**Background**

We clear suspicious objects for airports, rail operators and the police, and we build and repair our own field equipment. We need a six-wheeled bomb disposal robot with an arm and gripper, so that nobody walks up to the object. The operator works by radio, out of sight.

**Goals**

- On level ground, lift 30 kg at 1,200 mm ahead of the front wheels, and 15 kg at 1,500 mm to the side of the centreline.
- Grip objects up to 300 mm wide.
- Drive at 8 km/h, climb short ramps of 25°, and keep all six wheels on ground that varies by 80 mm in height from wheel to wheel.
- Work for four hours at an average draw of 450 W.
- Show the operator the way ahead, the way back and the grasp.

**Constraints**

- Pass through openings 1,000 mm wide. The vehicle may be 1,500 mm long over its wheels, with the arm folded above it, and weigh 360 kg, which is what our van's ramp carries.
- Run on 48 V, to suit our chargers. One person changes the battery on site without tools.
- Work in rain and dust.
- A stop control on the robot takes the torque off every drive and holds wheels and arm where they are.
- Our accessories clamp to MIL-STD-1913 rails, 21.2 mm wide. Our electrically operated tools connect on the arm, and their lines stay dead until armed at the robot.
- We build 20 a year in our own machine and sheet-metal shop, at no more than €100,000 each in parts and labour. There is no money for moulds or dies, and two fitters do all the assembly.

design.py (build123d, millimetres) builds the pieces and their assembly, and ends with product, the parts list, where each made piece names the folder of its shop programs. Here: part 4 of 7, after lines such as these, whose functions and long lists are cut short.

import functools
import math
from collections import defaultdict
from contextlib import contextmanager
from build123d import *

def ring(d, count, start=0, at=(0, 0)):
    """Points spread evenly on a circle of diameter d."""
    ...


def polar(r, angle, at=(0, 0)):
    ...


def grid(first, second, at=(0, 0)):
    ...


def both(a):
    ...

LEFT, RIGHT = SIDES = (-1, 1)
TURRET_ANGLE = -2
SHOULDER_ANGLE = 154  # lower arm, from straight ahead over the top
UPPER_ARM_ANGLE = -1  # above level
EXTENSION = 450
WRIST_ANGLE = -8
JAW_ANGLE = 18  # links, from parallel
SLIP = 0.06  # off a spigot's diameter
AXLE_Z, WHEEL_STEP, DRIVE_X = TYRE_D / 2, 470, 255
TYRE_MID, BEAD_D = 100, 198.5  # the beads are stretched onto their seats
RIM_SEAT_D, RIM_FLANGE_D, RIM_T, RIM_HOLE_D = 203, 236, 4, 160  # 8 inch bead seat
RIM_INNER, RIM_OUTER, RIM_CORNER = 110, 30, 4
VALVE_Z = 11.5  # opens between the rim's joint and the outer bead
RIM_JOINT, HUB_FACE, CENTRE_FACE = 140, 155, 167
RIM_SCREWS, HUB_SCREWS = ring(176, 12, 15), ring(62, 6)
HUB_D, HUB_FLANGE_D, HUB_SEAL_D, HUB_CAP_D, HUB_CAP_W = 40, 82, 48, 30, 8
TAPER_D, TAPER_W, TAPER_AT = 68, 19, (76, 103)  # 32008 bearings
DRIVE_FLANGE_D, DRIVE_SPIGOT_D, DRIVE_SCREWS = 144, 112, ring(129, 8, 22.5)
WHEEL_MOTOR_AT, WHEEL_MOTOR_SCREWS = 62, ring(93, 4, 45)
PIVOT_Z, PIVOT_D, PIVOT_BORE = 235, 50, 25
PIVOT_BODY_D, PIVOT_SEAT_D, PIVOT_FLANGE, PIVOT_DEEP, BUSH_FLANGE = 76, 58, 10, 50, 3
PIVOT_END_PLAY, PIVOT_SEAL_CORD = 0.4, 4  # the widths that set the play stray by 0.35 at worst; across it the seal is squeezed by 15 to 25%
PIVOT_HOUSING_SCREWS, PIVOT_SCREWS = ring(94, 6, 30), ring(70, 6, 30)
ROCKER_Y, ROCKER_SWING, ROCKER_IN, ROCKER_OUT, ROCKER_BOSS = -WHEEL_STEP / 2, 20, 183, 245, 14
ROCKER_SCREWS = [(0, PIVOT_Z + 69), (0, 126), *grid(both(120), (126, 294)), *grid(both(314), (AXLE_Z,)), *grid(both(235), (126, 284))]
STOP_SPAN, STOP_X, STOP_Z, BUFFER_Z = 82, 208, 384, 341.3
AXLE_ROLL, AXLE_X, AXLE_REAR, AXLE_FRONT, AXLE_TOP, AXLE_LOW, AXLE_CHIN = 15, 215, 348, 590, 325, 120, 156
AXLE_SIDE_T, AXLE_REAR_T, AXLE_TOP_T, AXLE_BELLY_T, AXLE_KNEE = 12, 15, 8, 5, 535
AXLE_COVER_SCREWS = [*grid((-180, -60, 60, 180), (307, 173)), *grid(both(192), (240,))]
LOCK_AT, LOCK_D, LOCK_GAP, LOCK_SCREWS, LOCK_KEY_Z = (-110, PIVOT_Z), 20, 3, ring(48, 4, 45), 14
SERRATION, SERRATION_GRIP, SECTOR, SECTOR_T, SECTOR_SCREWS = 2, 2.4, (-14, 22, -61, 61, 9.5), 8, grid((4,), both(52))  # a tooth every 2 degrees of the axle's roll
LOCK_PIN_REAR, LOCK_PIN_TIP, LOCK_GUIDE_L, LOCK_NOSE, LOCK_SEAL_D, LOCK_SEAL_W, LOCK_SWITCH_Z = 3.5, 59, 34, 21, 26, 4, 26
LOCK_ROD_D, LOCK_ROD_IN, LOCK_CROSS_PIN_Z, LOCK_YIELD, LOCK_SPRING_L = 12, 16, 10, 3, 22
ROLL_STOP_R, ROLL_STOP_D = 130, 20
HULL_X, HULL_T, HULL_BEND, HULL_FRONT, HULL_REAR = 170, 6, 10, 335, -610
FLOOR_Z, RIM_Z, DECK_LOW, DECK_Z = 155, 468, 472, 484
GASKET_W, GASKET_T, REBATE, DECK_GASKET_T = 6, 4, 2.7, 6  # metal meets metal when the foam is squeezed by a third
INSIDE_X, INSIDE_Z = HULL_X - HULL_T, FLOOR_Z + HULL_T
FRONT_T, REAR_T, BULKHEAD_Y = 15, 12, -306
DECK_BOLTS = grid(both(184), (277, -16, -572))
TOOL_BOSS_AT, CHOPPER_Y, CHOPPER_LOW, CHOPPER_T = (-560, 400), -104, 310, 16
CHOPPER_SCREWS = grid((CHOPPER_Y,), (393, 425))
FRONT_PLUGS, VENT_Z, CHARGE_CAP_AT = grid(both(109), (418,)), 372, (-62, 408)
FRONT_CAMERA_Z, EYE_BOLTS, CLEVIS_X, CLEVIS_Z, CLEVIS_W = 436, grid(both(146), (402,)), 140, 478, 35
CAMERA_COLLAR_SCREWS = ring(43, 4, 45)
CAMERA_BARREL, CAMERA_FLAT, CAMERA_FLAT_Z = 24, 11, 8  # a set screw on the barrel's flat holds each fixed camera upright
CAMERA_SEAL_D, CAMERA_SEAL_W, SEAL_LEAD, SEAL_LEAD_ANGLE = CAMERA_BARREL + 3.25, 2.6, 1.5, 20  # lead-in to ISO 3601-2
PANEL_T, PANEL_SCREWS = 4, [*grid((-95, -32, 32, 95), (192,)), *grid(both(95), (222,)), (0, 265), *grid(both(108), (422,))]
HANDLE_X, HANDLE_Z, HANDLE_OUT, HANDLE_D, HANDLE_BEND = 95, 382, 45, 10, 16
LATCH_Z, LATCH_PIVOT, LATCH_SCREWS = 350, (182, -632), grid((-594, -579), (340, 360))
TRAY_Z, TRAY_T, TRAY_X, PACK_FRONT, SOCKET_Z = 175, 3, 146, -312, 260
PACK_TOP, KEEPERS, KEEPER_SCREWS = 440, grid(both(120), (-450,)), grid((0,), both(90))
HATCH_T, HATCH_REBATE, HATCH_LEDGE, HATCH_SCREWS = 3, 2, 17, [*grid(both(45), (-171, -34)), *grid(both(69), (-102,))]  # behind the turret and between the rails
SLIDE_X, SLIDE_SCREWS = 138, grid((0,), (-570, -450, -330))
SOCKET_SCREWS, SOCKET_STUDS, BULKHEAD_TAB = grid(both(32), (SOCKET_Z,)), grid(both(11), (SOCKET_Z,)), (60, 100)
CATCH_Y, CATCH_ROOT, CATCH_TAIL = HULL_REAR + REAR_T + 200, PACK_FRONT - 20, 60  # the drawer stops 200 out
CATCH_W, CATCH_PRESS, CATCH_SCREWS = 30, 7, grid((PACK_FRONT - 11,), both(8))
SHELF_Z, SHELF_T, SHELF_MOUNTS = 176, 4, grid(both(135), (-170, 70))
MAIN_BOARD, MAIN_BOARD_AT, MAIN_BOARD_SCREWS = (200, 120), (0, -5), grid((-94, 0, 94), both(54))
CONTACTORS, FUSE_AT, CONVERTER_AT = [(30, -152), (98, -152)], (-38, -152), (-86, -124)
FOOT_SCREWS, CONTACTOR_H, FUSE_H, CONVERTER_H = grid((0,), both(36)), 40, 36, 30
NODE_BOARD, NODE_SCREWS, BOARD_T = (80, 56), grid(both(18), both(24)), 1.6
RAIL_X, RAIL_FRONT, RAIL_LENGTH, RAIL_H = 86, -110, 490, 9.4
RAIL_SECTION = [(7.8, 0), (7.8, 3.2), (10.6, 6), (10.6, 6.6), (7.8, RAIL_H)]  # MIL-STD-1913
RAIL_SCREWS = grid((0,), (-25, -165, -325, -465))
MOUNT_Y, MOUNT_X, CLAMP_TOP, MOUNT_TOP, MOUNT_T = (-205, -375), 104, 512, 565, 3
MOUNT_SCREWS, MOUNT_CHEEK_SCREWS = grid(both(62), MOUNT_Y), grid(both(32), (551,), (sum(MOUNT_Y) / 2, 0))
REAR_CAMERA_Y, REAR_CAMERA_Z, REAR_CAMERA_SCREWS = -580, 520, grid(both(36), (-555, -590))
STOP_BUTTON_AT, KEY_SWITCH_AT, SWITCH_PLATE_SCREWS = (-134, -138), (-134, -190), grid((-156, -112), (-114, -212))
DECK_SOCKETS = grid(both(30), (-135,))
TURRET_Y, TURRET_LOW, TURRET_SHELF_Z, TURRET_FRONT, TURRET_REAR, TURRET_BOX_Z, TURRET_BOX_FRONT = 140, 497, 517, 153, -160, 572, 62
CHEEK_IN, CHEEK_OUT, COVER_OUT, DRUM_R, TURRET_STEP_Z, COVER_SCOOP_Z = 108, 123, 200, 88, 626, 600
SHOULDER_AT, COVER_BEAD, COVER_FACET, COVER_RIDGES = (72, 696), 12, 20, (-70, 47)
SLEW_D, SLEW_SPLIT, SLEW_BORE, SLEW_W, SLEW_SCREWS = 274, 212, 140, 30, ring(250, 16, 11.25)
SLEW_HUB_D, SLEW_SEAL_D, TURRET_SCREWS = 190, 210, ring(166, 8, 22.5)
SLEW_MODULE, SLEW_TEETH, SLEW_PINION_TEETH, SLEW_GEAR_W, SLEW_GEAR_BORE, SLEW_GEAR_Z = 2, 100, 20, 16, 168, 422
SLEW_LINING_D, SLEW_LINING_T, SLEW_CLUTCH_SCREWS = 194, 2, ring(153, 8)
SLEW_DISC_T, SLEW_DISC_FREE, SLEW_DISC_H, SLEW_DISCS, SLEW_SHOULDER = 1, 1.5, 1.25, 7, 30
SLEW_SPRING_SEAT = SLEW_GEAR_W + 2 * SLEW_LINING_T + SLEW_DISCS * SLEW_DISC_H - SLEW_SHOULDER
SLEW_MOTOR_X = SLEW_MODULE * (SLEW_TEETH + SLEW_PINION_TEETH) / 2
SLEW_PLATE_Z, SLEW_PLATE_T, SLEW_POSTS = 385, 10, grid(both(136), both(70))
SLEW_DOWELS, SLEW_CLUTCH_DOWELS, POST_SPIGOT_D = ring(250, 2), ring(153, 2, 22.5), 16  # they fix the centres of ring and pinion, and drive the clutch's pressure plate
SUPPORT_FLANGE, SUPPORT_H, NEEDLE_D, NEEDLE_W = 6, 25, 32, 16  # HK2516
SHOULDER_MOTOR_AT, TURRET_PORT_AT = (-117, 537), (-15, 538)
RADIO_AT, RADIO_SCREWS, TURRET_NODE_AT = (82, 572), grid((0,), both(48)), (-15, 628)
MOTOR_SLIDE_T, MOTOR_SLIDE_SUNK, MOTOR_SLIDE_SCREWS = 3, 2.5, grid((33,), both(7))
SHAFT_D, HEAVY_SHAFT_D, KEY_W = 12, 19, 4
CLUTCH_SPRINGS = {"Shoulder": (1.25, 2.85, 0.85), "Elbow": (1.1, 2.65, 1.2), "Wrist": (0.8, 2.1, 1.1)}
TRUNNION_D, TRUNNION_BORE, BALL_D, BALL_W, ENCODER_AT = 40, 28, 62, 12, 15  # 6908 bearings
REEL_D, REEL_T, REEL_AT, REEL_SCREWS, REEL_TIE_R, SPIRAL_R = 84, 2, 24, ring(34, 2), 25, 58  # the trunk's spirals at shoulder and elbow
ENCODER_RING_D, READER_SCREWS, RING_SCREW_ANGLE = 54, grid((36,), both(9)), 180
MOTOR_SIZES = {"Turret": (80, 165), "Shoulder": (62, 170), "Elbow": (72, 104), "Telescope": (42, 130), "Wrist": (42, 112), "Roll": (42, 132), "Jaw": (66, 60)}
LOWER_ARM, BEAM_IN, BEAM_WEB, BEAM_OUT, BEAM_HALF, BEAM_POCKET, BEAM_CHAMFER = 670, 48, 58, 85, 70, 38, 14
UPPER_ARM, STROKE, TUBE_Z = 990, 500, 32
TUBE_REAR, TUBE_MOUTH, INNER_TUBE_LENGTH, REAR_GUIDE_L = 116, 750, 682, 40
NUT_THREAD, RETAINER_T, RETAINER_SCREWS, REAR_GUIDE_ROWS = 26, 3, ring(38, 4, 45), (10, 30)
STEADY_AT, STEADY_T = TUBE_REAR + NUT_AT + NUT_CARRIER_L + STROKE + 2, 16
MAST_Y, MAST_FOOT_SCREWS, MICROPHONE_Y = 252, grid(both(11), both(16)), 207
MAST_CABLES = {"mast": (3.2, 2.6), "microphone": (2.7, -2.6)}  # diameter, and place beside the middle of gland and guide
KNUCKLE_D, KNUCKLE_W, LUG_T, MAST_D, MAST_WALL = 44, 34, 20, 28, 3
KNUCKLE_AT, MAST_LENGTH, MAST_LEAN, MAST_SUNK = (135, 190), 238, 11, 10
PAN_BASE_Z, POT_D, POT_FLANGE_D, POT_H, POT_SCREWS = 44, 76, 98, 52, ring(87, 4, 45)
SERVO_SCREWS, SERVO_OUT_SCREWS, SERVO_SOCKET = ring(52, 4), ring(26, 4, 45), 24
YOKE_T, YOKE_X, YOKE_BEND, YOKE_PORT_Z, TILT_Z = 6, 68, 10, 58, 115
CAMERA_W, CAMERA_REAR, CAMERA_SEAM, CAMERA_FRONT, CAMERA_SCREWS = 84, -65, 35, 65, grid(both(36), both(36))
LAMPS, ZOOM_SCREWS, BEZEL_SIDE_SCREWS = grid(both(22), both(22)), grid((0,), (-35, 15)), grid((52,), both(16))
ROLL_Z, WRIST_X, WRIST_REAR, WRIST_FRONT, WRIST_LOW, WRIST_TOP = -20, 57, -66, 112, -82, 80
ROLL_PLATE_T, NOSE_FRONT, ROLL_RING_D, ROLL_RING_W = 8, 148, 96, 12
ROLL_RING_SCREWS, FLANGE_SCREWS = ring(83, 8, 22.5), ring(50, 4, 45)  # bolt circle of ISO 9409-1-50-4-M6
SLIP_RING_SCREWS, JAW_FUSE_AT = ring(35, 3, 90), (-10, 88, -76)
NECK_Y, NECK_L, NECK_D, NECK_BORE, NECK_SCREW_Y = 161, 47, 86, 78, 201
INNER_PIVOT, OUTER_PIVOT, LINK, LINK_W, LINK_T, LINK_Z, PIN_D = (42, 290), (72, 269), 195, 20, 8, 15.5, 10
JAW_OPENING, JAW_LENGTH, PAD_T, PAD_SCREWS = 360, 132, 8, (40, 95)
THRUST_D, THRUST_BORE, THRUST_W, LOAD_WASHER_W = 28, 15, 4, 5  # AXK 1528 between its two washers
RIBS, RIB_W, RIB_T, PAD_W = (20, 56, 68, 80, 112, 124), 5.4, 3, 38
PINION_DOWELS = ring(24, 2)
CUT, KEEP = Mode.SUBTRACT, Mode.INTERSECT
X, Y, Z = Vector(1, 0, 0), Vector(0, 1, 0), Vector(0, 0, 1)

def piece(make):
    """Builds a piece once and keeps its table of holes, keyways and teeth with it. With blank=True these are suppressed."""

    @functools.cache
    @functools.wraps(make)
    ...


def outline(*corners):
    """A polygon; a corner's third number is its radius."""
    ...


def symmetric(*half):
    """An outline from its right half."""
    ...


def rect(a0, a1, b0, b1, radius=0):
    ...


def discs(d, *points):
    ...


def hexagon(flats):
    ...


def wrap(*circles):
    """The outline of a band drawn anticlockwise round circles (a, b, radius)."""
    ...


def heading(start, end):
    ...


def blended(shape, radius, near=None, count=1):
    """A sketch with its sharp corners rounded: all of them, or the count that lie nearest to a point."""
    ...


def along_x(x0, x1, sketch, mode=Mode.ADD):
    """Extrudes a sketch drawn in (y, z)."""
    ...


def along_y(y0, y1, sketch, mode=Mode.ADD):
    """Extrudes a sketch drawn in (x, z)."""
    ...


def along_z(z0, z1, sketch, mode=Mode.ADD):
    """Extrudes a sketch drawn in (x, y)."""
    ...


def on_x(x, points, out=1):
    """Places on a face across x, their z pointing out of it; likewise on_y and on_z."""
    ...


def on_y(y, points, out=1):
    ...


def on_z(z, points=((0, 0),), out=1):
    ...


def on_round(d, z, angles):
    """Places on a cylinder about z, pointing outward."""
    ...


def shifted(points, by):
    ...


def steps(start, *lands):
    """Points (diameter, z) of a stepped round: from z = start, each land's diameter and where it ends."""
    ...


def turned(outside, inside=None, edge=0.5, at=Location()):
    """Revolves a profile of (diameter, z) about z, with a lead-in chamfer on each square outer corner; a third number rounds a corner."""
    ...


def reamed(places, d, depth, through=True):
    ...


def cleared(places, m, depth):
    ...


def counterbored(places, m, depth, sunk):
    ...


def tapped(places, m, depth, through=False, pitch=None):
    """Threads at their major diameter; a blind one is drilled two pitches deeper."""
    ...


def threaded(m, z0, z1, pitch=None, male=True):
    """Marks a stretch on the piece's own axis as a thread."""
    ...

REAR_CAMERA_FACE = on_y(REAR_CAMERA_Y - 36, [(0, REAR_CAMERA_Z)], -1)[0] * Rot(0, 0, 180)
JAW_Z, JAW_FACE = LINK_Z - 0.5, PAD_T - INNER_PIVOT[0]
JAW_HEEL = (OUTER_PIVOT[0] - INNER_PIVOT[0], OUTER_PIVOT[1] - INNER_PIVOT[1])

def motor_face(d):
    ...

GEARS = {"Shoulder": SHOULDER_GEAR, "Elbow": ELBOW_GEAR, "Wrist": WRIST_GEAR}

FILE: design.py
@piece
def make_slewing_ring(outer):
    with BuildPart() as race:
        if outer:
            turned(steps(-SLEW_W, (SLEW_D, 0)), steps(-SLEW_W, (SLEW_SPLIT, 0)))
            tapped(on_z(0, SLEW_SCREWS), 10, SLEW_W, True)
            reamed(on_z(0, SLEW_DOWELS), 10, 13, False)
        else:
            turned(steps(-SLEW_W - 2, (SLEW_SPLIT - 0.1, -2)), steps(-SLEW_W - 2, (SLEW_BORE, -2)))
            tapped(on_z(-2, TURRET_SCREWS), 8, 18)
            tapped(on_z(-SLEW_W - 2, SLEW_CLUTCH_SCREWS, -1), 6, 14)
            reamed(on_z(-SLEW_W - 2, SLEW_CLUTCH_DOWELS, -1), 6, 8.5, False)
    return race.part


@piece
def make_roll_ring(outer):
    with BuildPart() as race:
        if outer:
            turned(steps(0, (ROLL_RING_D, ROLL_RING_W)), steps(0, (65, ROLL_RING_W)))
            counterbored(on_z(ROLL_RING_W, ROLL_RING_SCREWS), 5, ROLL_RING_W, 6)
        else:
            turned(steps(0, (64.9, NECK_Y - NOSE_FRONT)), steps(0, (28, NECK_Y - NOSE_FRONT)))
            cleared(on_z(0, FLANGE_SCREWS, -1), 6, NECK_Y - NOSE_FRONT)
    return race.part


@piece
def make_encoder_head():
    with BuildPart() as head:
        along_z(0, 7, rect(27.5, 40, -13, 13, 1))
        counterbored(on_z(7, READER_SCREWS), 3, 7, 3)
    return head.part


@piece
def make_encoder_ring():
    with BuildPart() as scale:
        turned(steps(0, (ENCODER_RING_D, 5)), steps(0, (TRUNNION_D + 0.02, 5)), edge=0.3)
        tapped(on_round(ENCODER_RING_D, 2.5, (RING_SCREW_ANGLE,)), 3, 7.2, True)
    return scale.part


@piece
def make_set_screw(m, length):
    with BuildPart() as screw:
        turned(steps(-length, (m, 0)))
        along_z(-2, 0, hexagon(m / 2), CUT)
    return screw.part


@piece
def make_lead_screw():
    with BuildPart() as screw:
        turned(steps(TUBE_REAR - STEADY_AT - 8, (16, 0), (SHAFT_D, 35.5)), edge=0.3)
        along_z(18, 34, rect(3.5, 8, *both(KEY_W / 2)), CUT)
        tapped(on_z(35.5), 5, 11)
    return screw.part


@piece
def make_parallel_key():
    with BuildPart() as key:
        along_z(18, 34, rect(3.5, 7.5, *both(KEY_W / 2)))
    return key.part


@piece
def make_lead_nut():
    with BuildPart() as nut:
        turned(steps(-30, (32, 0), (NUT_THREAD, 12)), steps(-30, (16.1, 12)))
        threaded(NUT_THREAD, 0, 12, 1.5)
    return nut.part


@piece
def make_slip_ring():
    with BuildPart() as stator:
        turned(steps(-9, (22, 0), (44, 3), (22, 28)), [(16.1, -9), (16.1, 0), (0, 0), (0, 28)], edge=0)
        cleared(on_z(3, SLIP_RING_SCREWS), 3, 3)
    return stator.part


@piece
def make_round(d, length):
    with BuildPart() as part:
        along_z(0, length, discs(d))
    return part.part


@piece
def make_inline_fuse():
    with BuildPart() as fuse:
        along_z(0, 8, rect(-6, 6, 0, 20, 1))
    return fuse.part


@piece
def make_o_ring(bore, cord):
    with BuildPart() as seal:
        Torus((bore + cord) / 2, cord / 2)
    return seal.part


@piece
def make_tyre_valve():
    with BuildPart() as valve:
        along_z(-RIM_T, 0, discs(5))
        along_z(0, 12, rect(-4.5, 4.5, -3.5, 3.5, 1))
        along_y(-16, 0, discs(7.7, (0, 7)))  # Schrader, ISO 4570 8V1
        threaded(5, 0, -RIM_T)
    return valve.part


@piece
def make_rim_sealant():
    """Fills the vee between the rim's halves, outside their screws."""
    bend, seat = RIM_CORNER + RIM_T, RIM_SEAT_D / 2
    with BuildPart() as bead:
        revolve(Plane.XZ * (rect(seat - 5, seat - 1, *both(bend)) - discs(2 * bend, *grid((seat - bend,), both(bend)))), Axis.Z)
    return bead.part


@piece
def make_servo_case():
    with BuildPart() as case:
        turned(steps(-24, (60, 0)), steps(-24, (36.1, 0)))
        tapped(on_z(0, SERVO_SCREWS), 3, 8)
        for y in both(SERVO_SOCKET):
            along_z(-24, -19, rect(-7.1, 7.1, y - 2.45, y + 2.45), CUT)
    return case.part


@piece
def make_servo_output():
    with BuildPart() as output:
        turned(steps(-24, (36, 6)), steps(-24, (14, 6)))
        counterbored(on_z(-24, SERVO_OUT_SCREWS, -1), 4, 30, 16)
    return output.part


@piece
def make_zoom_camera():
    with BuildPart() as camera:
        along_y(-45, 30, rect(-24, 20, -38, 24, 3))
        along_y(30, 52, discs(34))
        tapped(on_z(-38, ZOOM_SCREWS, -1), 3, 8)
    return camera.part


@piece
def make_lamp_ring():
    with BuildPart() as lamp:
        along_z(-3, 0, rect(-31, 31, -31, 31, 11) - discs(36))
        along_z(0, 6, discs(13.6, *LAMPS))
    return lamp.part


@piece
def make_camera_module():
    with BuildPart() as camera:
        turned(steps(-24, (CAMERA_BARREL - SLIP, 0), (32, 6)))
        along_z(4.5, 6, discs(13) + discs(4.5, *ring(22, 6)), CUT)
        along_z(-CAMERA_FLAT_Z - 2.5, -CAMERA_FLAT_Z + 2.5, rect(-6, 6, -CAMERA_BARREL, -CAMERA_FLAT), CUT)
    return camera.part


@piece
def make_antenna():
    coils = [p for z in range(8, 112, 8) for p in ((34, z), (42, z + 3), (42, z + 5))]
    with BuildPart() as antenna:
        turned([(9, -56), (9, -12), (12, -12), (12, 0), (28, 0), (28, 6), *coils, (34, 112), (20, 120), (20, 160), (14, 164), (13, 300), (7, 325), (6, 366), (9, 370), (8, 378)], edge=0)
        threaded(12, 0, -12, 1)
    return antenna.part


@piece
def make_microphone():
    with BuildPart() as microphone:
        along_z(0, 8, rect(-20, 20, -9, 9, 4))
        turned(steps(8, (15, 32), (19, 60)), edge=1)
        cleared(on_z(8, grid(both(14), (0,))), 5, 8)
    return microphone.part


@piece
def make_star_knob():
    with BuildPart() as knob:
        turned(steps(-KNUCKLE_W - 18, (10, 0), (22, 12)))
        along_z(12, 26, blended(discs(50) - discs(16, *ring(56, 6)), 3))
        threaded(10, -KNUCKLE_W - 18, -10)
    return knob.part


@piece
def make_eye_bolt():
    with BuildPart() as eye:
        turned(steps(-20.5, (12, 0), (30, 8), (18, 14)))
        with Locations(Plane.YZ.shift_origin((0, 0, 34))):
            Torus(21, 6)
        threaded(12, 0, -20.5)
    return eye.part


@piece
def make_stud_part(m, pitch, stud, *lands):
    """A round fitting that screws in by a stud of its own."""
    with BuildPart() as fitting:
        turned(steps(-stud, (m, 0), *lands))
        threaded(m, 0, -stud, pitch)
    return fitting.part


@piece
def make_gland():
    with BuildPart() as gland:
        turned([*steps(-8, (16, 0)), (18, 0), (18, 20, 4)])
        along_z(0, 5, hexagon(20))
        for d, y in MAST_CABLES.values():
            along_z(-8, 20, discs(d, (0, -y)), CUT)
        threaded(16, 0, -8, 1.5)
    return gland.part


@piece
def make_load_washer():
    with BuildPart() as washer:
        along_z(0, LOAD_WASHER_W, discs(THRUST_D) + rect(-2.8, 2.8, -20.5, 0, 1) - discs(THRUST_BORE + 0.2))
    return washer.part


@piece
def make_chopper():
    with BuildPart() as chopper:
        along_x(-INSIDE_X, CHOPPER_T - INSIDE_X, rect(CHOPPER_Y - 30, CHOPPER_Y + 90, CHOPPER_LOW, 440, 4))
        tapped(on_x(-INSIDE_X, CHOPPER_SCREWS, -1), 5, 11)
    return chopper.part


@piece
def make_buffer():
    with BuildPart() as buffer:
        turned([(26, 0, 8), (26, 20), (12, 20), (12, 88)])
        threaded(12, 20, 88)
    return buffer.part


@piece
def make_shelf_mount():
    with BuildPart() as mount:
        turned(steps(-6, (4, 0), (15, SHELF_Z - INSIDE_Z)))
        threaded(4, 0, -6)
        tapped(on_z(SHELF_Z - INSIDE_Z), 4, 9)
    return mount.part


@piece
def make_panel_switch(keyed):
    with BuildPart() as switch:
        turned(steps(-42, (21, -14), (22, 0), (28, 6), (20, 22)) if keyed else steps(-42, (21, -14), (22, 0), (30, 18)))
        if keyed:
            along_x(-1.2, 1.2, rect(-11, 11, 20, 44, 5))
        threaded(22, 0, -14, 1.5)
    return switch.part


@piece
def make_mushroom():
    with BuildPart() as head:
        turned([(20, 0), (20, 4), (32, 4), (32, 26, 6)])
    return head.part


@piece
def make_rail_clamp():
    with BuildPart() as clamp:
        along_y(-24, 24, rect(-19, 19, 2, CLAMP_TOP - DECK_Z, 2) - symmetric(*RAIL_SECTION))  # MIL-STD-1913
        along_x(19, 25, discs(14, (0, 11)))
        tapped(on_z(CLAMP_TOP - DECK_Z), 6, 14)
    return clamp.part


@piece
def make_latch_base():
    x, y = LATCH_PIVOT
    with BuildPart() as base:
        along_x(HULL_X, HULL_X + 4, rect(y - 9, -573, -16, 16, 3))
        for z in (-13, 9):
            along_z(z, z + 4, rect(HULL_X, x + 9, y - 9, y + 24, 2))
        along_z(-9, 9, discs(6, LATCH_PIVOT))
        cleared(on_x(HULL_X + 4, shifted(LATCH_SCREWS, (0, -LATCH_Z))), 4, 4)
    return base.part


@piece
def make_latch_lever():
    x, y = LATCH_PIVOT
    with BuildPart() as lever:
        along_z(-8.8, 8.8, wrap((x, y - 17, 7), (x, y, 7)) - discs(6.1, LATCH_PIVOT))
        along_z(-8.8, 8.8, rect(160, x, y - 24, y - 11))
        along_x(122, 162, discs(24, (y - 17, 0)))
        along_y(y - 17, HULL_REAR - PANEL_T, discs(14, (150, 0)))
    return lever.part


@piece
def make_battery():
    with BuildPart() as pack:
        along_y(HULL_REAR + TRAY_T, PACK_FRONT, rect(*both(TRAY_X - 1), TRAY_Z + TRAY_T, PACK_TOP, 6))
        along_x(*both(TRAY_X), outline((HULL_REAR, TRAY_Z), (HULL_REAR + 11, TRAY_Z), (HULL_REAR, TRAY_Z + 11)), CUT)
        along_y(PACK_FRONT - 14, PACK_FRONT, rect(-20.2, 20.2, SOCKET_Z - 10.2, SOCKET_Z + 10.2), CUT)
        chamfer(pack.faces().sort_by(Axis.Y)[-1].inner_wires()[0].edges(), 3)
        for side in SIDES:  # grips
            along_x(side * (TRAY_X - 24), side * TRAY_X, rect(-520, CATCH_ROOT + 1, LATCH_Z - 22, LATCH_Z + 22, 5), CUT)
            tapped(on_x(side * (TRAY_X - 1), shifted(CATCH_SCREWS, (0, LATCH_Z)), side), 4, 9)
        tapped(on_y(HULL_REAR + TRAY_T, PANEL_SCREWS, -1), 5, 12)
    return pack.part


@piece
def make_battery_socket():
    face = BULKHEAD_Y + HULL_T
    with BuildPart() as socket:
        along_y(PACK_FRONT - 14, face + 16, rect(-20, 20, SOCKET_Z - 10, SOCKET_Z + 10, 2))
        chamfer(socket.edges().group_by(Axis.Y)[0], 1.5)
        along_y(face + 16, face + 26, discs(5, *SOCKET_STUDS))
        along_y(face, face + 4, rect(-39, 39, SOCKET_Z - 15, SOCKET_Z + 15, 4))
        cleared(on_y(face + 4, SOCKET_SCREWS), 4, 4)
    return socket.part


STUDS = grid((0,), both(13))


@piece
def make_shelf_unit(width, height, round_body):
    """A contactor, the fuse holder or the converter: a body on a foot with two screws; all but the converter have two M5 studs."""
    with BuildPart() as unit:
        along_z(0, 4, rect(-12, 12, -43, 43, 5))
        along_z(0, height, discs(width) if round_body else rect(*both(width / 2), -30, 30, 3))
        if width < 50:
            along_z(height, height + 10, discs(5, *STUDS))
        cleared(on_z(4, FOOT_SCREWS), 4, 4)
    return unit.part


@piece
def make_radio():
    with BuildPart() as radio:
        along_z(0, 4, rect(-12, 12, -55, 55, 4))
        along_z(0, 26, rect(-32, 32, -42, 42, 4))
        cleared(on_z(4, RADIO_SCREWS), 4, 4)
    return radio.part


@piece
def make_lock_actuator():
    with BuildPart() as actuator:
        turned(steps(0, (62, 6), (36, 95)), [(12.1, 0), (12.1, 50), (0, 50), (0, 95)])
        along_z(91.5, 95, rect(-4.6, 4.6, 8.7, 13.3), CUT)  # the switch's socket
        cleared(on_z(6, LOCK_SCREWS), 6, 6)
    return actuator.part


@piece
def make_lock_rod():
    with BuildPart() as rod:
        turned(steps(-LOCK_ROD_IN, (LOCK_ROD_D, 50)))
        reamed(on_round(LOCK_ROD_D, -LOCK_CROSS_PIN_Z, (90,)), 4, LOCK_ROD_D)
    return rod.part


# ---------------------------------------------------------------- Assembly: where each copy sits, on which body, and in what order

PLACES, BODIES = defaultdict(list), {"hull": []}
JOINS, JOINTS, STOPS, COUPLES, LOOPS, DRIVES, ROLLING, LIMBS, SPRINGS, ORDER = [], [], [], [], [], [], [], [], [], [[]]
BOARDS, MOTORS, HARNESSES = {}, {}, []
SCREW_KINDS = {"Cap": "ISO4762", "Button": "ISO7380", "Sunk": "ISO10642"}


def numbers(vector):
    return [round(v, 4) + 0 for v in vector]


def go_on(move):
    """Adds a second move to the way out of the last step."""
    step = ORDER[-1][-1]
    step["path"] = [numbers(Vector(step.pop("from")) * step.pop("travel")), numbers(move)]


class Body:
    """What moves as one, with the frame that its pieces are drawn in."""

    def __init__(self, name, frame=Location()):
        self.name, self.frame = name, frame
        BODIES.setdefault(name, [])

    def __mul__(self, at):
        return Body(self.name, self.frame * at)

    def point(self, *at):
        return numbers((self.frame * Pos(*at)).position)

    def way(self, way):
        return numbers((self.frame * Pos(Vector(way).normalized())).position - self.frame.position)

    def place(self, name, at=Location()):
        PLACES[name].append(self.frame * at)
        BODIES[self.name].append(f"{name}-{len(PLACES[name])}")
        return BODIES[self.name][-1]

    def step(self, copies, way=Z, travel=80):
        ORDER[-1].append({"put": list(copies), "from": self.way(way), "travel": travel})

    def put(self, name, at=Location(), way=Z, travel=80, **joined):
        """Places one copy as a step of its own; it comes from way, in its own coordinates."""
        copy = self.place(name, at)
        (self * at).step([copy], way, travel)
        JOINS.extend([copy, other, how] for how, others in joined.items() for other in ([others] if isinstance(others, str) else others))
        return copy

    def screws(self, size, places, travel=0, then=None):
        """Screws that come from one side go in one step; then is a further move on their way out."""
        kind, thread = size.split()
        copies = [self.place(f"{kind} screw {thread}", at) for at in places]
        ways = [tuple(numbers(at.z_axis.direction)) for at in places]
        for way in dict.fromkeys(ways):
            self.step([c for c, w in zip(copies, ways) if w == way], way, travel or int(thread.split("x")[1]) + 4)
            if then:
                go_on(then)
        return copies

    def dowels(self, size, places, *pressed):
        """Dowels that are driven in until their ends lie at the places."""
        copies = [self.place(f"Dowel {size}", at * Pos(0, 0, -int(size.split("x")[1]))) for at in places]
        (self * places[0]).step(copies, travel=int(size.split("x")[1]) + 4)
        JOINS.extend([copy, other, "press"] for copy in copies for other in pressed)

    def spring_pins(self, size, places, *pressed):
        """A ring of pins, their slits in line with the load. They are driven in with the flange's screws snug, which are tightened after."""
        length = int(size.split("x")[1])
        copies = [self.place(f"Spring pin {size}", at * Pos(0, 0, -length) * Rot(0, 0, 90 + 360 * k / len(places))) for k, at in enumerate(places)]
        (self * places[0]).step(copies, travel=length + 4)
        JOINS.extend([copy, other, "press"] for copy in copies for other in pressed)

    def joint(self, name, moves, at=Location(), axis=Z, kind="hinge", **more):
        """A joint on this body, and the body that it moves, whose frame is at."""
        child = Body(moves, self.frame * at)
        JOINTS.append({"name": name, "type": kind, "on": self.name, "moves": moves, "at": child.point(0, 0, 0), "axis": child.way(axis), **more})
        return child

    @contextmanager
    def aside(self, name, way=Z, travel=200):
        """What is put inside is built on the bench, and then brought as one."""
        ORDER.append([])
        yield
        built = ORDER.pop()
        ORDER[-1].append({"group": name, "steps": built})
        self.step(["@" + name], way, travel)


def drive(joint, by, rated, peak, speed):
    DRIVES.append({"joint": joint, "by": list(by), "rated": rated, "peak": peak, "speed": speed, "brake": True})


def unit(fixed, first, moving, second, at=Location(), way=Z, travel=80):
    """The two parts of a bought unit, in the fixed body's frame, put in one step."""
    copies = [fixed.place(first, at), Body(moving.name, fixed.frame).place(second, at)]
    (fixed * at).step(copies, way, travel)
    return copies


def shaft_end(body, z, washer="Shaft washer", travel=20):
    t, screw = (3, "Sunk M5x12") if washer == "Hub washer" else (1.2, "Button M5x10")
    body.put(washer, Pos(0, 0, z), travel=travel)
    body.screws(screw, on_z(z + t), travel)


def gearmotor(body, name, face, screws, turn=0, slotted=False):
    """Screws a gearmotor to the wall whose far side lies at z = face; gives the body of its shaft, and its two copies."""
    shaft = body.joint(f"{name.lower()} motor", f"{name.lower()} motor shaft", Rot(0, 0, turn))
    copies = [body.place(f"{name} motor"), shaft.place(f"{name} motor shaft")]
    body.step(copies, -Z, 200)
    MOTORS[name] = body * Pos(0, 0, -MOTOR_SIZES[name][1])
    points = motor_face(MOTOR_SIZES[name][0])["screws"]
    if slotted:
        body.step([body.place("Washer M5", at) for at in on_z(face, points)], travel=20)
    body.screws(screws, on_z(face + slotted, points))
    return shaft, copies


def sliding_motor(body, name, wall):
    """A small gearmotor on its slide, let into the far side of a wall; the body's x runs along the belt."""
    seat = body * Pos(0, 0, wall - MOTOR_SLIDE_SUNK)
    with seat.aside(f"{name.lower()} motor slide", travel=160):
        seat.put("Motor slide")
        shaft, copies = gearmotor(seat, name, MOTOR_SLIDE_T, "Sunk M4x12")
    seat.screws("Button M4x8", on_z(MOTOR_SLIDE_T, MOTOR_SLIDE_SCREWS))
    return shaft * Pos(0, 0, MOTOR_SLIDE_SUNK - wall), copies


def motor_pulley(shaft, z, name="Motor pulley"):
    pulley = shaft.put(name, Pos(0, 0, z), travel=40)
    shaft_end(shaft, z + 19)
    return pulley


def reducer(fixed, moving, name, joint, ratio, screws, wall, link):
    """Puts a reducer into the moving link's pocket; fixed's frame lies on the face that its case is screwed to."""
    gear, spindle = GEARS[name], fixed.joint(f"{joint} input", f"{joint} clutch")
    output = moving * on_x((moving.frame.inverse() * fixed.frame).position.X, [(0, 0)], -1)[0]
    copies = [fixed.place(f"{name} reducer case"), output.place(f"{name} reducer output"), spindle.place(f"{name} reducer input")]
    fixed.step(copies)
    output.screws(screws, on_z(-gear["length"] - wall, gear["out"], -1))
    output.spring_pins(f"{gear['dowel']}x{2 * wall}", on_z(-gear["length"] - wall, gear["out_dowels"], -1), link, copies[1])
    COUPLES.append({"follows": f"{joint} input", "drive": joint, "ratio": ratio, "between": [copies[2], copies[1]], "unit": True})
    return spindle


def belt(body, name, large, small, z, follows, driver, pulleys):
    """With the motor slid in, the belt goes over its flanged pulley and onto the plain one; then the motor is drawn out and clamped."""
    span = small.frame.position - large.frame.position
    normal = large.frame.z_axis.direction
    copy = Body(body.name).place(f"{name} belt", Location(Plane(large.frame.position + normal * z, x_dir=span - normal * span.dot(normal), z_dir=normal)))
    ORDER[-1].append({"put": [copy], "in_place": "wound"})
    COUPLES.append({"follows": follows, "drive": driver, "between": pulleys, "belt": copy})


def clutch_and_belt(body, name, joint, spindle, shaft):
    """The pulley is pinched between two linings by a disc spring, whose nut is set so that it slips at the joint's peak torque."""
    wall, (_, free, squeeze) = GEARS[name]["wall"], CLUTCH_SPRINGS[name]
    hub = spindle * Pos(0, 0, wall)
    hub.put("Clutch hub", travel=50)
    hub.put("Clutch lining", Pos(0, 0, 4), travel=50)
    pulley = hub.put("Clutch pulley", travel=50)
    for part, z in (("Clutch lining", 11.5), ("Pressure plate", 13), (f"{name} clutch spring", 15.5), ("Clutch nut", 15.5 + free - squeeze)):
        hub.put(part, Pos(0, 0, z), travel=50)
    shaft_end(hub, 26)
    belt(body, name, spindle, shaft, wall + 3, f"{name.lower()} motor", f"{joint} input", [motor_pulley(shaft, wall + 1), pulley])


def ball_bearing(fixed, moving, seat):
    """Only the outer ring is pressed, on the bench."""
    outer, _ = unit(fixed, "Trunnion bearing outer", moving, "Trunnion bearing inner", way=-Z, travel=30)
    JOINS.append([outer, seat, "press"])


def encoder(fixed, moving, way=Z):
    scale = Body(moving.name, fixed.frame) * Pos(0, 0, 1)
    scale.put("Encoder ring", way=way, travel=30)
    scale.put("Set screw M3x6", on_round(TRUNNION_D + 12, 2.5, (RING_SCREW_ANGLE,))[0], travel=10)


def encoder_head(fixed):
    head = fixed.put("Encoder head", travel=40)
    fixed.screws("Cap M3x10", on_z(4, READER_SCREWS))
    return head


def trunnion_encoder(fixed, moving):
    Body(moving.name, fixed.frame).put("Bearing spacer", travel=30)
    encoder(fixed * Pos(0, 0, ENCODER_AT), moving)
    encoder_head(fixed * Pos(0, 0, ENCODER_AT))


def cable_reel(fixed, moving, start, sweep):
    """The trunk crosses shoulder and elbow as a flat spiral, which winds in as the joint turns: it bends, and lies still in the trunnion.
    Gives its way from the outer turn to the trunnion's bore."""
    face = Body(moving.name, fixed.frame) * Pos(0, 0, REEL_AT)
    on_trunnion = moving * on_x((moving.frame.inverse() * face.frame).position.X, [(0, 0)])[0]
    reel = on_trunnion.put("Cable reel", travel=30)
    on_trunnion.screws("Sunk M3x8", on_z(REEL_T, REEL_SCREWS))
    hand, last, level, count = math.copysign(1, sweep), start + sweep, REEL_T + 4 + TRUNK_D / 2, abs(sweep) // 30
    turns = [(*polar(SPIRAL_R - (SPIRAL_R - REEL_TIE_R) * (k / count) ** 2, start + sweep * k / count), level - max(0, 12 - 4 * k)) for k in range(1, count)]
    tie = tie_mount(face, reel, (*polar(REEL_TIE_R, last), REEL_T), Z, Vector(polar(hand, last + 90)), TRUNK_D)
    return [*led(face, *turns), tie, *led(face, *[(*polar(r, last + hand * a), z) for r, a, z in ((25, 40, level + 2), (18, 85, level + 2), (5, 130, 3), (3, 270, -16))])]


def board(body, name, points):
    body.step([body.place("Standoff", at) for at in on_z(0, points)], travel=20)
    copy = body.put(name, Pos(0, 0, 5), travel=70)
    body.screws("Button M3x5", on_z(5 + BOARD_T, points))
    BOARDS[copy] = body * Pos(0, 0, 5 + BOARD_T)


hull = Body("hull")
deck = hull * Pos(0, TURRET_Y, 0)
turret = deck.joint("turret", "turret", Rot(0, 0, TURRET_ANGLE), range=[-200 - TURRET_ANGLE, 200 - TURRET_ANGLE])
JOINTS[-1]["at"] = deck.point(0, 0, DECK_LOW - SLEW_W / 2)
lower = turret.joint("shoulder", "lower arm", Pos(0, *SHOULDER_AT) * Rot(SHOULDER_ANGLE, 0, 0), X, range=[-42 - SHOULDER_ANGLE, 178 - SHOULDER_ANGLE])
ELBOW_OPEN = 180 - SHOULDER_ANGLE + UPPER_ARM_ANGLE
upper = lower.joint("elbow", "upper arm", Pos(0, LOWER_ARM, 0) * Rot(UPPER_ARM_ANGLE - SHOULDER_ANGLE, 0, 0), X, range=[10 - ELBOW_OPEN, 230 - ELBOW_OPEN])  # with the lower arm laid back, the controller ends it before the camera meets the hull
slide = upper.joint("telescope", "sliding tube", Pos(0, EXTENSION + TUBE_REAR, TUBE_Z), Y, "slide", range=[-EXTENSION, STROKE - EXTENSION])
fork = slide * Pos(0, UPPER_ARM - TUBE_REAR, -TUBE_Z)
wrist = fork.joint("wrist", "wrist", Rot(WRIST_ANGLE, 0, 0), X, range=[-110 - WRIST_ANGLE, 110 - WRIST_ANGLE])
gripper = wrist.joint("gripper roll", "gripper", Pos(0, NECK_Y, ROLL_Z), Y) * Pos(0, -NECK_Y, 0)
mast = upper * Pos(KNUCKLE_AT[0], MAST_Y - (LUG_T + KNUCKLE_W) / 2, KNUCKLE_AT[1]) * Rot(0, MAST_LEAN, 0)
mast_top = mast * Pos(0, (LUG_T + KNUCKLE_W) / 2, MAST_LENGTH) * Rot(0, -MAST_LEAN, 0)
yoke = mast_top.joint("camera pan", "camera yoke", Pos(0, 0, PAN_BASE_Z + POT_H + 2), range=[-180, 180])
camera = yoke.joint("camera tilt", "camera", Pos(YOKE_X - POT_H - 2, 0, TILT_Z), X, range=[-45, 45]) * Pos(-CAMERA_W / 2, 0, 0)
shoulder_motor_seat = turret * on_x(-CHEEK_IN, [SHOULDER_MOTOR_AT], -1)[0] * Rot(0, 0, -heading(SHOULDER_MOTOR_AT, SHOULDER_AT))
SIDE_NAME = {LEFT: "left", RIGHT: "right"}
WHEELS = {}


def hull_half(x):
    return "Left hull half-1" if x < 0 else "Right hull half-1"


def weld_hull():
    ORDER[-1].append({"put": [hull.place("Left hull half")]})
    tub = [hull_half(LEFT), hull.put("Right hull half", way=X, weld=hull_half(LEFT))]
    front = hull.put("Front plate", way=Y, weld=tub)
    hull.put("Rear frame", travel=330, weld=tub)
    hull.put("Bulkhead", travel=330, weld=tub)
    for x, y in DECK_BOLTS:
        hull.put("Deck boss", Pos(x, y, DECK_LOW) * Rot(0, 0, 180 * (x < 0)), X, weld=hull_half(x))
    for side in SIDES:
        for at in on_x(side * HULL_X, grid(both(STOP_SPAN), (STOP_Z,), (ROCKER_Y, 0)), side):
            hull.put("Stop boss", at, weld=hull_half(side))
        hull.put("Tool boss", on_x(side * HULL_X, [TOOL_BOSS_AT], side)[0] * Rot(0, 0, 90 - 90 * side), weld=hull_half(side))
        hull.put("Clevis", Pos(side * CLEVIS_X, HULL_FRONT, CLEVIS_Z), Y, weld=front)
    for side in SIDES:
        hull.screws("Button M8x35", on_x(side * CLEVIS_X + CLEVIS_W / 2, [(HULL_FRONT + 24, CLEVIS_Z)]))


def fixed_camera(face, length=16):
    face.put("Camera seal", Pos(0, 0, -SEAL_LEAD - CAMERA_SEAL_W / 2), travel=20)
    face.put("Camera module", travel=40)
    face.put(f"Set screw M4x{length}", on_round(2 * (CAMERA_FLAT + length), -CAMERA_FLAT_Z, (270,))[0], travel=length + 2)


def collared_camera(face):
    face.put("Camera collar")
    face.screws("Cap M4x25", on_z(14, CAMERA_COLLAR_SCREWS))
    fixed_camera(face * Pos(0, 0, 18))


def fit_front():
    for at in on_y(HULL_FRONT, EYE_BOLTS):
        hull.put("Eye bolt", at)
    hull.put("Axle stop pin", on_y(HULL_FRONT, [(ROLL_STOP_R, PIVOT_Z)])[0])
    hull.put("Nut M16", on_y(HULL_FRONT - FRONT_T, [(ROLL_STOP_R, PIVOT_Z)], -1)[0])
    collared_camera(hull * on_y(HULL_FRONT, [(0, FRONT_CAMERA_Z)])[0])
    hull.screws("Button M8x12", on_y(HULL_FRONT, FRONT_PLUGS))
    hull.put("Vent membrane", on_y(HULL_FRONT - FRONT_T, [(0, VENT_Z)], -1)[0], glue="Front plate-1")
    lock = hull * on_y(HULL_FRONT - FRONT_T, [LOCK_AT], -1)[0]
    # The rod pushes the pin through a spring. Where tooth meets tooth the pin waits, and drops in within 2 degrees of roll; only then does the switch report the axle locked
    rod = lock.joint("axle lock", "lock rod", Pos(0, 0, LOCK_GUIDE_L), -Z, "slide", range=[0, LOCK_GAP + SERRATION_GRIP])
    bolt = rod.joint("lock pin", "lock pin", kind="slide", range=[0, LOCK_YIELD])
    with lock.aside("axle lock", travel=60):
        motor = unit(lock, "Lock actuator", rod, "Lock actuator rod", Pos(0, 0, LOCK_GUIDE_L))
        spring = rod.put("Lock spring", Pos(0, 0, -LOCK_ROD_IN - LOCK_SPRING_L), -Z)
        pin = bolt.put("Lock pin", on_z(0, out=-1)[0])
        cross_pin = rod.put("Dowel 4x18", on_y(-9, [(0, -LOCK_CROSS_PIN_Z)])[0], travel=30, press=motor[1])
        guide = lock.put("Lock guide", way=-Z)
        lock.dowels("5x24", on_round(63.2, LOCK_KEY_Z, (0,)), guide)
        lock.put("Lock seal", Pos(0, 0, -LOCK_NOSE), -Z, 20, press=guide)
        lock.put("Lock switch", on_round(62, LOCK_SWITCH_Z, (90,))[0], travel=30)
        wire_lock(lock)
    lock.screws("Cap M6x50", on_z(LOCK_GUIDE_L + 6, LOCK_SCREWS), 142, Z * 330)
    SPRINGS.append({"copy": spring, "from": [rod.name, rod.point(0, 0, -LOCK_ROD_IN)], "to": [bolt.name, bolt.point(0, 0, -LOCK_ROD_IN - LOCK_SPRING_L)]})
    STOPS.extend({"joint": "lock pin", "at": end, "between": [pin, cross_pin]} for end in (0, LOCK_YIELD))
    drive("axle lock", motor, 150, 300, 15)  # the spring takes 37 to 45 N; 15 kg aside put 3.5 kN on five teeth: 18 MPa on their flanks, 125 at their roots


def pivot_housing(wall, name):
    with wall.aside(f"{name} pivot", travel=90):
        housing = wall.put("Pivot housing")
        wall.put("Pivot bush", Pos(0, 0, PIVOT_FLANGE), press=housing)
        wall.put("Pivot bush", on_z(-PIVOT_DEEP, out=-1)[0], press=housing)
        wall.put("Pivot seal", Pos(0, 0, PIVOT_FLANGE + BUSH_FLANGE / 2))


def pivot_shaft(swing):
    face = PIVOT_FLANGE + BUSH_FLANGE + ROCKER_BOSS
    swing.put("Pivot shaft", Pos(0, 0, face), travel=350)
    swing.screws("Cap M8x20", on_z(face + 8, PIVOT_SCREWS))


def pivot_nut(swing):
    end = swing * on_z(-PIVOT_DEEP - BUSH_FLANGE - PIVOT_END_PLAY, out=-1)[0]
    end.put("Thrust washer", travel=30)
    end.put("Lock nut", Pos(0, 0, 4), travel=30)

def wheel_drive(carrier, name, screws):
    hub = carrier.joint(name, f"{name} hub")
    JOINTS[-1]["at"] = carrier.point(0, 0, TYRE_MID)
    with carrier.aside(f"{name} drive", travel=120):
        housing = carrier.put("Drive housing")
        outer_cup, outer_cone = unit(carrier, "Wheel bearing cup", hub, "Wheel bearing cone", Pos(0, 0, TAPER_AT[1]), Z, 120)
        carrier.put("Hub seal", Pos(0, 0, TAPER_AT[1] + TAPER_W + 3), press=housing)
        spindle = hub.put("Wheel hub", travel=120, press=outer_cone)  # a sleeve backs the cone through the empty inner seat
        inner_cup, inner_cone = unit(carrier, "Wheel bearing cup", hub, "Wheel bearing cone", Pos(0, 0, TAPER_AT[0]), -Z, 120)
        JOINS.extend([[outer_cup, housing, "press"], [inner_cup, housing, "press"], [inner_cone, spindle, "press"]])
        hub.put("Lock nut", on_z(TAPER_AT[0], out=-1)[0], travel=120)
        motor = unit(carrier, "Wheel motor", hub, "Wheel motor shaft", Pos(0, 0, WHEEL_MOTOR_AT), -Z, 140)
        carrier.screws("Cap M6x20", on_z(WHEEL_MOTOR_AT + 10, WHEEL_MOTOR_SCREWS))
        hub.put("Hub cap", Pos(0, 0, HUB_FACE - HUB_CAP_W), travel=20, press=spindle)
    carrier.screws(screws, on_z(8, DRIVE_SCREWS))
    drive(name, motor, 52, 120, 780)  # 1.27 Nm x 45 at 92%, and 10 km/h at 5850 rpm; for seconds, a turn on the spot on asphalt takes 84 at the middle wheels, and 30 degrees uphill 86 at the rear ones
    WHEELS[name] = (carrier, hub, motor[0])


def fit_wheel(name):
    hub = WHEELS[name][1]
    with hub.aside(name, travel=220):
        inner = hub.put("Inner rim", on_z(RIM_JOINT, out=-1)[0])
        tyre = hub.put("Tyre", Pos(0, 0, TYRE_MID), travel=200)
        sealant = hub.place("Rim sealant", Pos(0, 0, RIM_JOINT))
        ORDER[-1].append({"put": [sealant], "in_place": "poured"})
        outer = hub.put("Outer rim", Pos(0, 0, RIM_JOINT))
        hub.put("Tyre valve", on_x(RIM_SEAT_D / 2 - RIM_T - 0.1, [(0, RIM_JOINT + VALVE_Z)], -1)[0], travel=30)
        JOINS.extend([sealant, rim, "glue"] for rim in (inner, outer))
        hub.put("Wheel centre", way=-Z, travel=180)
        hub.screws("Cap M6x16", on_z(RIM_JOINT + RIM_T, RIM_SCREWS))
        JOINS.extend([tyre, rim, "press"] for rim in (inner, outer))  # stretched beads and the air hold it
    hub.screws("Cap M10x25", on_z(CENTRE_FACE, HUB_SCREWS))
    ROLLING.append([name, tyre])


def fit_rocker(side):
    name = f"{SIDE_NAME[side]} rocker"
    mount = hull * Pos(0, ROCKER_Y, 0) * Rot(0, 0, 90 - 90 * side)
    wall = mount * on_x(HULL_X, [(0, PIVOT_Z)])[0]
    pivot_housing(wall, name)
    wall.screws("Cap M8x16", on_z(-HULL_T, PIVOT_HOUSING_SCREWS, -1), 70, Z * 330)
    swing = wall.joint(name, name, range=list(both(ROCKER_SWING)), holds_by="load")  # the ground moves it
    rocker = Body(name, mount.frame)
    buffers = []
    for y in both(STOP_SPAN):
        buffers.append(mount.put("Bump stop", Pos(STOP_X, y, BUFFER_Z), -Z))
        mount.put("Thin nut M12", Pos(STOP_X, y, STOP_Z + 15), travel=35)
    with wall.aside(name, travel=120):
        tub = rocker.put("Rocker")
        pivot_shaft(swing)
    pivot_nut(swing)
    STOPS.extend({"joint": name, "at": end, "between": [tub, buffer]} for end, buffer in zip(both(ROCKER_SWING), buffers))
    wire_rocker(side, tub)
    rocker.put("Rocker lid", way=X)
    rocker.screws("Button M6x16", on_x(DRIVE_X - 4, ROCKER_SCREWS))
    for y, axle in zip(both(side * WHEEL_STEP / 2), ("rear", "middle")):
        wheel_drive(rocker * on_x(DRIVE_X, [(y, AXLE_Z)])[0] * Rot(0, 0, 180 * (y > 0)), f"{SIDE_NAME[side]} {axle} wheel", "Cap M6x16")


def fit_axle():
    wall = hull * on_y(HULL_FRONT, [(0, PIVOT_Z)])[0]
    pivot_housing(wall, "front axle")
    wall.screws("Cap M8x25", on_z(-FRONT_T, PIVOT_HOUSING_SCREWS, -1), 70, Z * 330)
    swing = wall.joint("front axle", "front axle", range=list(both(AXLE_ROLL)), holds_by="load")
    axle = Body("front axle")
    with wall.aside("front axle", travel=120):
        back = axle.put("Axle back")
        sides = [axle.put("Axle side", Pos(x, 0, 0), X * math.copysign(1, x), weld=back) for x in (-AXLE_X, AXLE_X - AXLE_SIDE_T)]
        belly = axle.put("Axle belly", way=-Z, weld=[back, *sides])
        frame = axle.put("Axle frame", travel=200, weld=[belly, *sides])  # every seam is welded through and leak-tested; a corner weld fills the vee at the chin
        top = axle.put("Axle top", weld=[back, frame, *sides])
        for side in SIDES:
            axle.put("Tow ear", Pos(side * 46, 530, AXLE_TOP), weld=top)
            axle.put("Tool lug", Pos(side * 160, 560, AXLE_TOP), weld=top)
        axle.put("Breather", Pos(165, WHEEL_STEP, AXLE_TOP))
        sector = axle * on_y(AXLE_REAR + SECTOR_T, [LOCK_AT], -1)[0]
        sector.put("Lock sector")
        sector.screws("Sunk M6x16", on_z(SECTOR_T, SECTOR_SCREWS))
        pivot_shaft(swing)
    pivot_nut(swing)
    STOPS.extend({"joint": "front axle", "at": end, "between": [back, "Axle stop pin-1"]} for end in both(AXLE_ROLL))
    wire_axle()
    for side in SIDES:
        carrier = axle * on_x(side * DRIVE_X, [(WHEEL_STEP, AXLE_Z)], side)[0] * Rot(0, 0, 180)
        carrier.put("Axle spacer")
        wheel_drive(carrier, f"{SIDE_NAME[side]} front wheel", "Cap M6x60")
    axle.put("Axle gasket", Pos(0, AXLE_FRONT + GASKET_T - REBATE, 0) * Rot(90, 0, 0), -Z, glue=frame)
    axle.put("Axle cover", way=Y)
    axle.screws("Button M5x10", on_y(AXLE_FRONT + 4, AXLE_COVER_SCREWS))


def fit_electronics():
    for side in SIDES:
        rail = hull * Pos(side * SLIDE_X, SLIDE_SCREWS[1][1], 0) * Rot(0, 0, 90 - 90 * side)
        rail.put("Battery slide", travel=330)
        hull.screws("Cap M4x12", on_z(TRAY_Z - 8, shifted(SLIDE_SCREWS, (side * SLIDE_X, 0))))
    hull.put("Battery socket", way=Y, travel=50)
    hull.screws("Button M4x10", on_y(BULKHEAD_Y + HULL_T + 4, SOCKET_SCREWS))
    hull.step([hull.place("Shelf mount", at) for at in on_z(INSIDE_Z, SHELF_MOUNTS)], travel=330)
    shelf = hull * Pos(0, 0, SHELF_Z + SHELF_T)
    with hull.aside("electronics", travel=330):
        hull.put("Electronics shelf")
        board(shelf * Pos(*MAIN_BOARD_AT), "Main board", MAIN_BOARD_SCREWS)
        for name, at in zip(("Contactor", "Contactor", "Main fuse", "Converter"), (*CONTACTORS, FUSE_AT, CONVERTER_AT)):
            shelf.put(name, Pos(*at))
            shelf.screws("Button M4x8", on_z(4, shifted(FOOT_SCREWS, at)))
    shelf.screws("Button M4x10", on_z(0, SHELF_MOUNTS))
    HOLDS["chopper"] = tie_mount(hull, hull_half(LEFT), (-INSIDE_X, -80, 262), X, -Y, MOTOR_D, Z)
    hull.put("Brake chopper", way=X)
    hull.screws("Sunk M5x16", on_x(-HULL_X, CHOPPER_SCREWS, -1))
    wire_hull()


def fit_slewing_drive(plate):
    deck.step([deck.place("Slewing ring outer", Pos(0, 0, DECK_LOW)), turret.place("Slewing ring inner", Pos(0, 0, DECK_LOW))], -Z)
    deck.dowels("10x24", on_z(DECK_Z, SLEW_DOWELS[:1]), plate, "Slewing ring outer-1")  # the round pin stands on the pinion's side
    deck.put("Diamond pin 10x24", Pos(*SLEW_DOWELS[1], DECK_LOW), travel=28, press=plate)
    deck.screws("Sunk M10x30", on_z(DECK_Z, SLEW_SCREWS))
    turret.dowels("6x16", on_z(DECK_LOW - SLEW_W - 10, SLEW_CLUTCH_DOWELS, -1), "Slewing ring inner-1")
    deck.put("Turret seal", Pos(0, 0, DECK_LOW + 2), press=plate)
    turret.put("Turret lining", Pos(0, 0, SLEW_GEAR_Z + SLEW_GEAR_W), -Z)
    gear = turret.put("Turret gear", Pos(0, 0, SLEW_GEAR_Z) * Rot(0, 0, -TURRET_ANGLE), -Z)
    turret.put("Turret lining", Pos(0, 0, SLEW_GEAR_Z - SLEW_LINING_T), -Z)
    clutch = turret * Pos(0, 0, SLEW_GEAR_Z - SLEW_LINING_T)
    clutch.put("Turret pressure plate", way=-Z)
    clutch.step([clutch.place("Turret clutch spring", at) for at in on_z(SLEW_SPRING_SEAT, SLEW_CLUTCH_SCREWS, -1)], -Z, 30)
    clutch.step([clutch.place("Shoulder screw 8x30", at) for at in on_z(SLEW_SPRING_SEAT - SLEW_DISCS * SLEW_DISC_H, SLEW_CLUTCH_SCREWS, -1)], -Z, 50)
    top = deck * Pos(0, 0, SLEW_PLATE_Z + SLEW_PLATE_T)
    encoder(top, turret, -Z)
    with deck.aside("turret drive", -Z, 120):
        deck.put("Turret motor plate")
        support = top.put("Pinion support", Pos(SLEW_MOTOR_X, 0))
        top.put("Turret pinion bearing", Pos(SLEW_MOTOR_X, 0, SUPPORT_H - NEEDLE_W), press=support)
        shaft, motor = gearmotor(deck * Pos(SLEW_MOTOR_X, 0, SLEW_PLATE_Z), "Turret", SLEW_PLATE_T + SUPPORT_FLANGE, "Sunk M6x25", turn=180 / SLEW_PINION_TEETH)
        pinion = shaft.put("Turret pinion", Pos(0, 0, SLEW_GEAR_Z - 1 - SLEW_PLATE_Z))
        shaft_end(shaft, SLEW_GEAR_Z + SLEW_GEAR_W - 1 - SLEW_PLATE_Z, "Hub washer")
        encoder_head(top)
        top.step([top.place("Turret drive post", at) for at in on_z(0, SLEW_POSTS)])
        deck.screws("Cap M8x25", on_z(SLEW_PLATE_Z, SLEW_POSTS, -1))
    deck.screws("Sunk M8x25", on_z(DECK_Z, SLEW_POSTS))
    COUPLES.append({"follows": "turret motor", "drive": "turret", "ratio": -SLEW_TEETH / SLEW_PINION_TEETH, "between": [pinion, gear]})
    drive("turret", motor, 300, 450, 20)  # 0.64 Nm x 900 at 71% gives 405; the most that the controller allows on a slope of 10 degrees takes 220


def fit_deck():
    with hull.aside("deck", travel=300):
        plate = hull.put("Deck")
        hull.put("Deck gasket", way=-Z, glue=plate)
        for at in KEEPERS:
            hull.put("Battery keeper", on_z(DECK_LOW, [at], -1)[0])
            hull.screws("Cap M5x16", on_z(DECK_LOW - 9, shifted(KEEPER_SCREWS, at), -1), 40)
        fit_slewing_drive(plate)
        top = hull * Pos(0, 0, DECK_Z)
        hull.put("Switch plate")
        top.screws("Button M4x10", on_z(3, SWITCH_PLATE_SCREWS))
        top.step([top.place("Stop button", Pos(*STOP_BUTTON_AT, 3)), top.place("Stop button head", Pos(*STOP_BUTTON_AT, 21))])
        top.put("Key switch", Pos(*KEY_SWITCH_AT, 3))
        top.step([top.place("Switch nut", at) for at in on_z(0, (STOP_BUTTON_AT, KEY_SWITCH_AT), -1)], -Z)
        hull.put("Notice plate", glue=plate)
        hull.put("Rear camera housing")
        hull.screws("Cap M4x20", on_z(DECK_LOW, REAR_CAMERA_SCREWS, -1))
        fixed_camera(hull * REAR_CAMERA_FACE)
        for x in both(RAIL_X):
            rail = top.put("Rail", Pos(x, RAIL_FRONT))
            top.screws("Button M4x12", on_z(RAIL_H - 5.4, shifted(RAIL_SCREWS, (x, RAIL_FRONT))))
            for y in MOUNT_Y:
                top.put("Rail clamp", Pos(x, y), -Y, 450, clamp=rail)
        for y in MOUNT_Y:
            hull.put("Mount beam", Pos(0, y))
            hull.screws("Cap M6x20", on_z(CLAMP_TOP + 8, grid(both(RAIL_X), (y,))))
        hull.put("Mount tray")
        hull.screws("Button M5x10", on_z(MOUNT_TOP, MOUNT_SCREWS))
        for side in SIDES:
            hull.put("Mount cheek", Pos(side * MOUNT_X - MOUNT_T * (side == LEFT), 0), X * side, 20)
            hull.screws("Button M4x6", on_x(side * (MOUNT_X + MOUNT_T), MOUNT_CHEEK_SCREWS, side))
        wire_deck()
    hull.screws("Cap M10x35", on_z(DECK_Z, DECK_BOLTS))
    hull.put("Hatch gasket", Pos(0, 0, DECK_Z - HATCH_T - HATCH_REBATE), glue=plate)


def fit_hatch():
    with hull.aside("hatch", travel=60):
        hull.put("Deck hatch")
        hull.step([hull.place("Accessory socket", at) for at in on_z(DECK_Z, DECK_SOCKETS)])
        hull.step([hull.place("Socket nut", at) for at in on_z(DECK_Z - HATCH_T, DECK_SOCKETS, -1)], -Z)
        wire_hatch()
    hull.screws("Sunk M4x8", on_z(DECK_Z, HATCH_SCREWS))


def fit_battery():
    hull.put("Battery gasket", Pos(0, HULL_REAR + REBATE, 0) * Rot(90, 0, 0), glue="Rear frame-1")
    latches = {f"{name} latch": 100 for name in SIDE_NAME.values()}
    catches = {f"{name} catch": CATCH_PRESS for name in SIDE_NAME.values()}
    drawer = hull.joint("battery", "battery drawer", Pos(0, PACK_FRONT, TRAY_Z), -Y, "slide", range=[0, 380], comes_out=True, after=latches | catches) * Pos(0, -PACK_FRONT, -TRAY_Z)
    with hull.aside("battery drawer", -Y, 400):
        panel = drawer.put("Battery panel")
        drawer.put("Type plate", way=-Y, glue=panel)
        drawer.put("Charge cap", on_y(HULL_REAR - PANEL_T, [CHARGE_CAP_AT], -1)[0])
        drawer.put("Battery handle", on_y(HULL_REAR - PANEL_T, [(0, HANDLE_Z)], -1)[0])
        drawer.screws("Sunk M5x12", on_y(HULL_REAR, grid(both(HANDLE_X), (HANDLE_Z,))))
        drawer.put("Battery tray", way=Y)
        drawer.put("Battery", travel=300)
        drawer.screws("Button M5x16", on_y(HULL_REAR - PANEL_T, PANEL_SCREWS, -1))
        for side, name in zip(SIDES, catches):
            flank = drawer * Pos(0, 0, LATCH_Z) * Rot(0, 90 - 90 * side, 0)
            LIMBS.append({"name": name, "of": flank.put("Battery catch", way=X), "box": [[TRAY_X - 10, CATCH_Y - CATCH_TAIL - 1, -CATCH_W], [INSIDE_X, CATCH_ROOT, CATCH_W]],
                          "at": flank.point(TRAY_X - 1, CATCH_ROOT, 0), "axis": flank.way(-Z), "range": [0, CATCH_PRESS]})
            flank.screws("Button M4x8", on_x(TRAY_X - 0.2, CATCH_SCREWS))
    STOPS.append({"joint": "battery", "at": 0, "between": [panel, "Rear frame-1"]})
    for side, name in zip(SIDES, latches):
        base = hull * Pos(0, 0, LATCH_Z) * Rot(0, 90 - 90 * side, 0)
        lever = base.joint(name, name, Pos(*LATCH_PIVOT), range=[0, 100])
        JOINTS[-1]["holds_by"] = unit(base, "Latch base", lever, "Latch lever", way=-Y)
        base.screws("Button M4x10", on_x(HULL_X + 4, shifted(LATCH_SCREWS, (0, -LATCH_Z))))


def link_pin(body, name, at, half):
    body.put(name, Pos(*at, half))
    body.put("Pin clip", Pos(*at, -half - 1.15), -X, 20)


def finger_joints(side):
    name, swing, lean = SIDE_NAME[side], Z * -side, Rot(0, 0, -side * JAW_ANGLE)
    inner, outer = [(side * x, y) for x, y in (INNER_PIVOT, OUTER_PIVOT)]
    travel = {"range": [-JAW_ANGLE, round(math.degrees(math.asin(JAW_OPENING / 2 / LINK)) - JAW_ANGLE, 1)]} if side == RIGHT else {}
    crank = gripper.joint("jaws" if side == RIGHT else "left finger", f"{name} inner links", Pos(*inner) * lean, swing, **travel)
    guide = gripper.joint(f"{name} outer links", f"{name} outer links", Pos(*outer) * lean, swing)
    jaw = crank.joint(f"{name} jaw", f"{name} jaw", Pos(0, LINK) * lean.inverse() * Rot(0, 90 - 90 * side, 0))
    LOOPS.append({"between": [jaw.name, guide.name], "at": guide.point(0, LINK, 0), "axis": guide.way(Z)})
    return crank, guide, jaw


def fit_finger(side, crank, guide, jaw, pinion):
    links = [crank.put("Inner link", Rot(0, 180, 0) * Pos(0, 0, LINK_Z))]
    crank.put("Link spacer", Pos(0, LINK / 2))
    links.append(crank.put("Inner link", Pos(0, 0, LINK_Z)))
    crank.dowels("6x45", on_z(22.5, PINION_DOWELS), pinion, *links)
    jaw.put("Jaw", way=Y)
    link_pin(jaw, "Jaw pin", (0, 0), LINK_Z + LINK_T + 0.1)
    pad = jaw.put("Jaw pad", way=-X)
    jaw.screws("Sunk M5x16", on_x(JAW_FACE - PAD_T + RIB_T / 2, grid(PAD_SCREWS, (0,)), -1))
    for y in RIBS:
        jaw.put("Jaw rib", Pos(JAW_FACE - PAD_T, y), -X, 10, glue=pad)
    with guide.aside(f"{SIDE_NAME[side]} outer links", X * side):
        guide.put("Link spacer", Pos(0, LINK / 2))
        for flip in (0, 180):
            guide.put("Outer link", Rot(0, flip, 0) * Pos(0, 0, LINK_Z))
    for pair in (crank, guide):
        pair.screws("Sunk M5x20", [at for face in SIDES for at in on_z(face * (LINK_Z + LINK_T), [(0, LINK / 2)], face)])
    link_pin(jaw, "Jaw pin", JAW_HEEL, LINK_Z + LINK_T + 0.1)
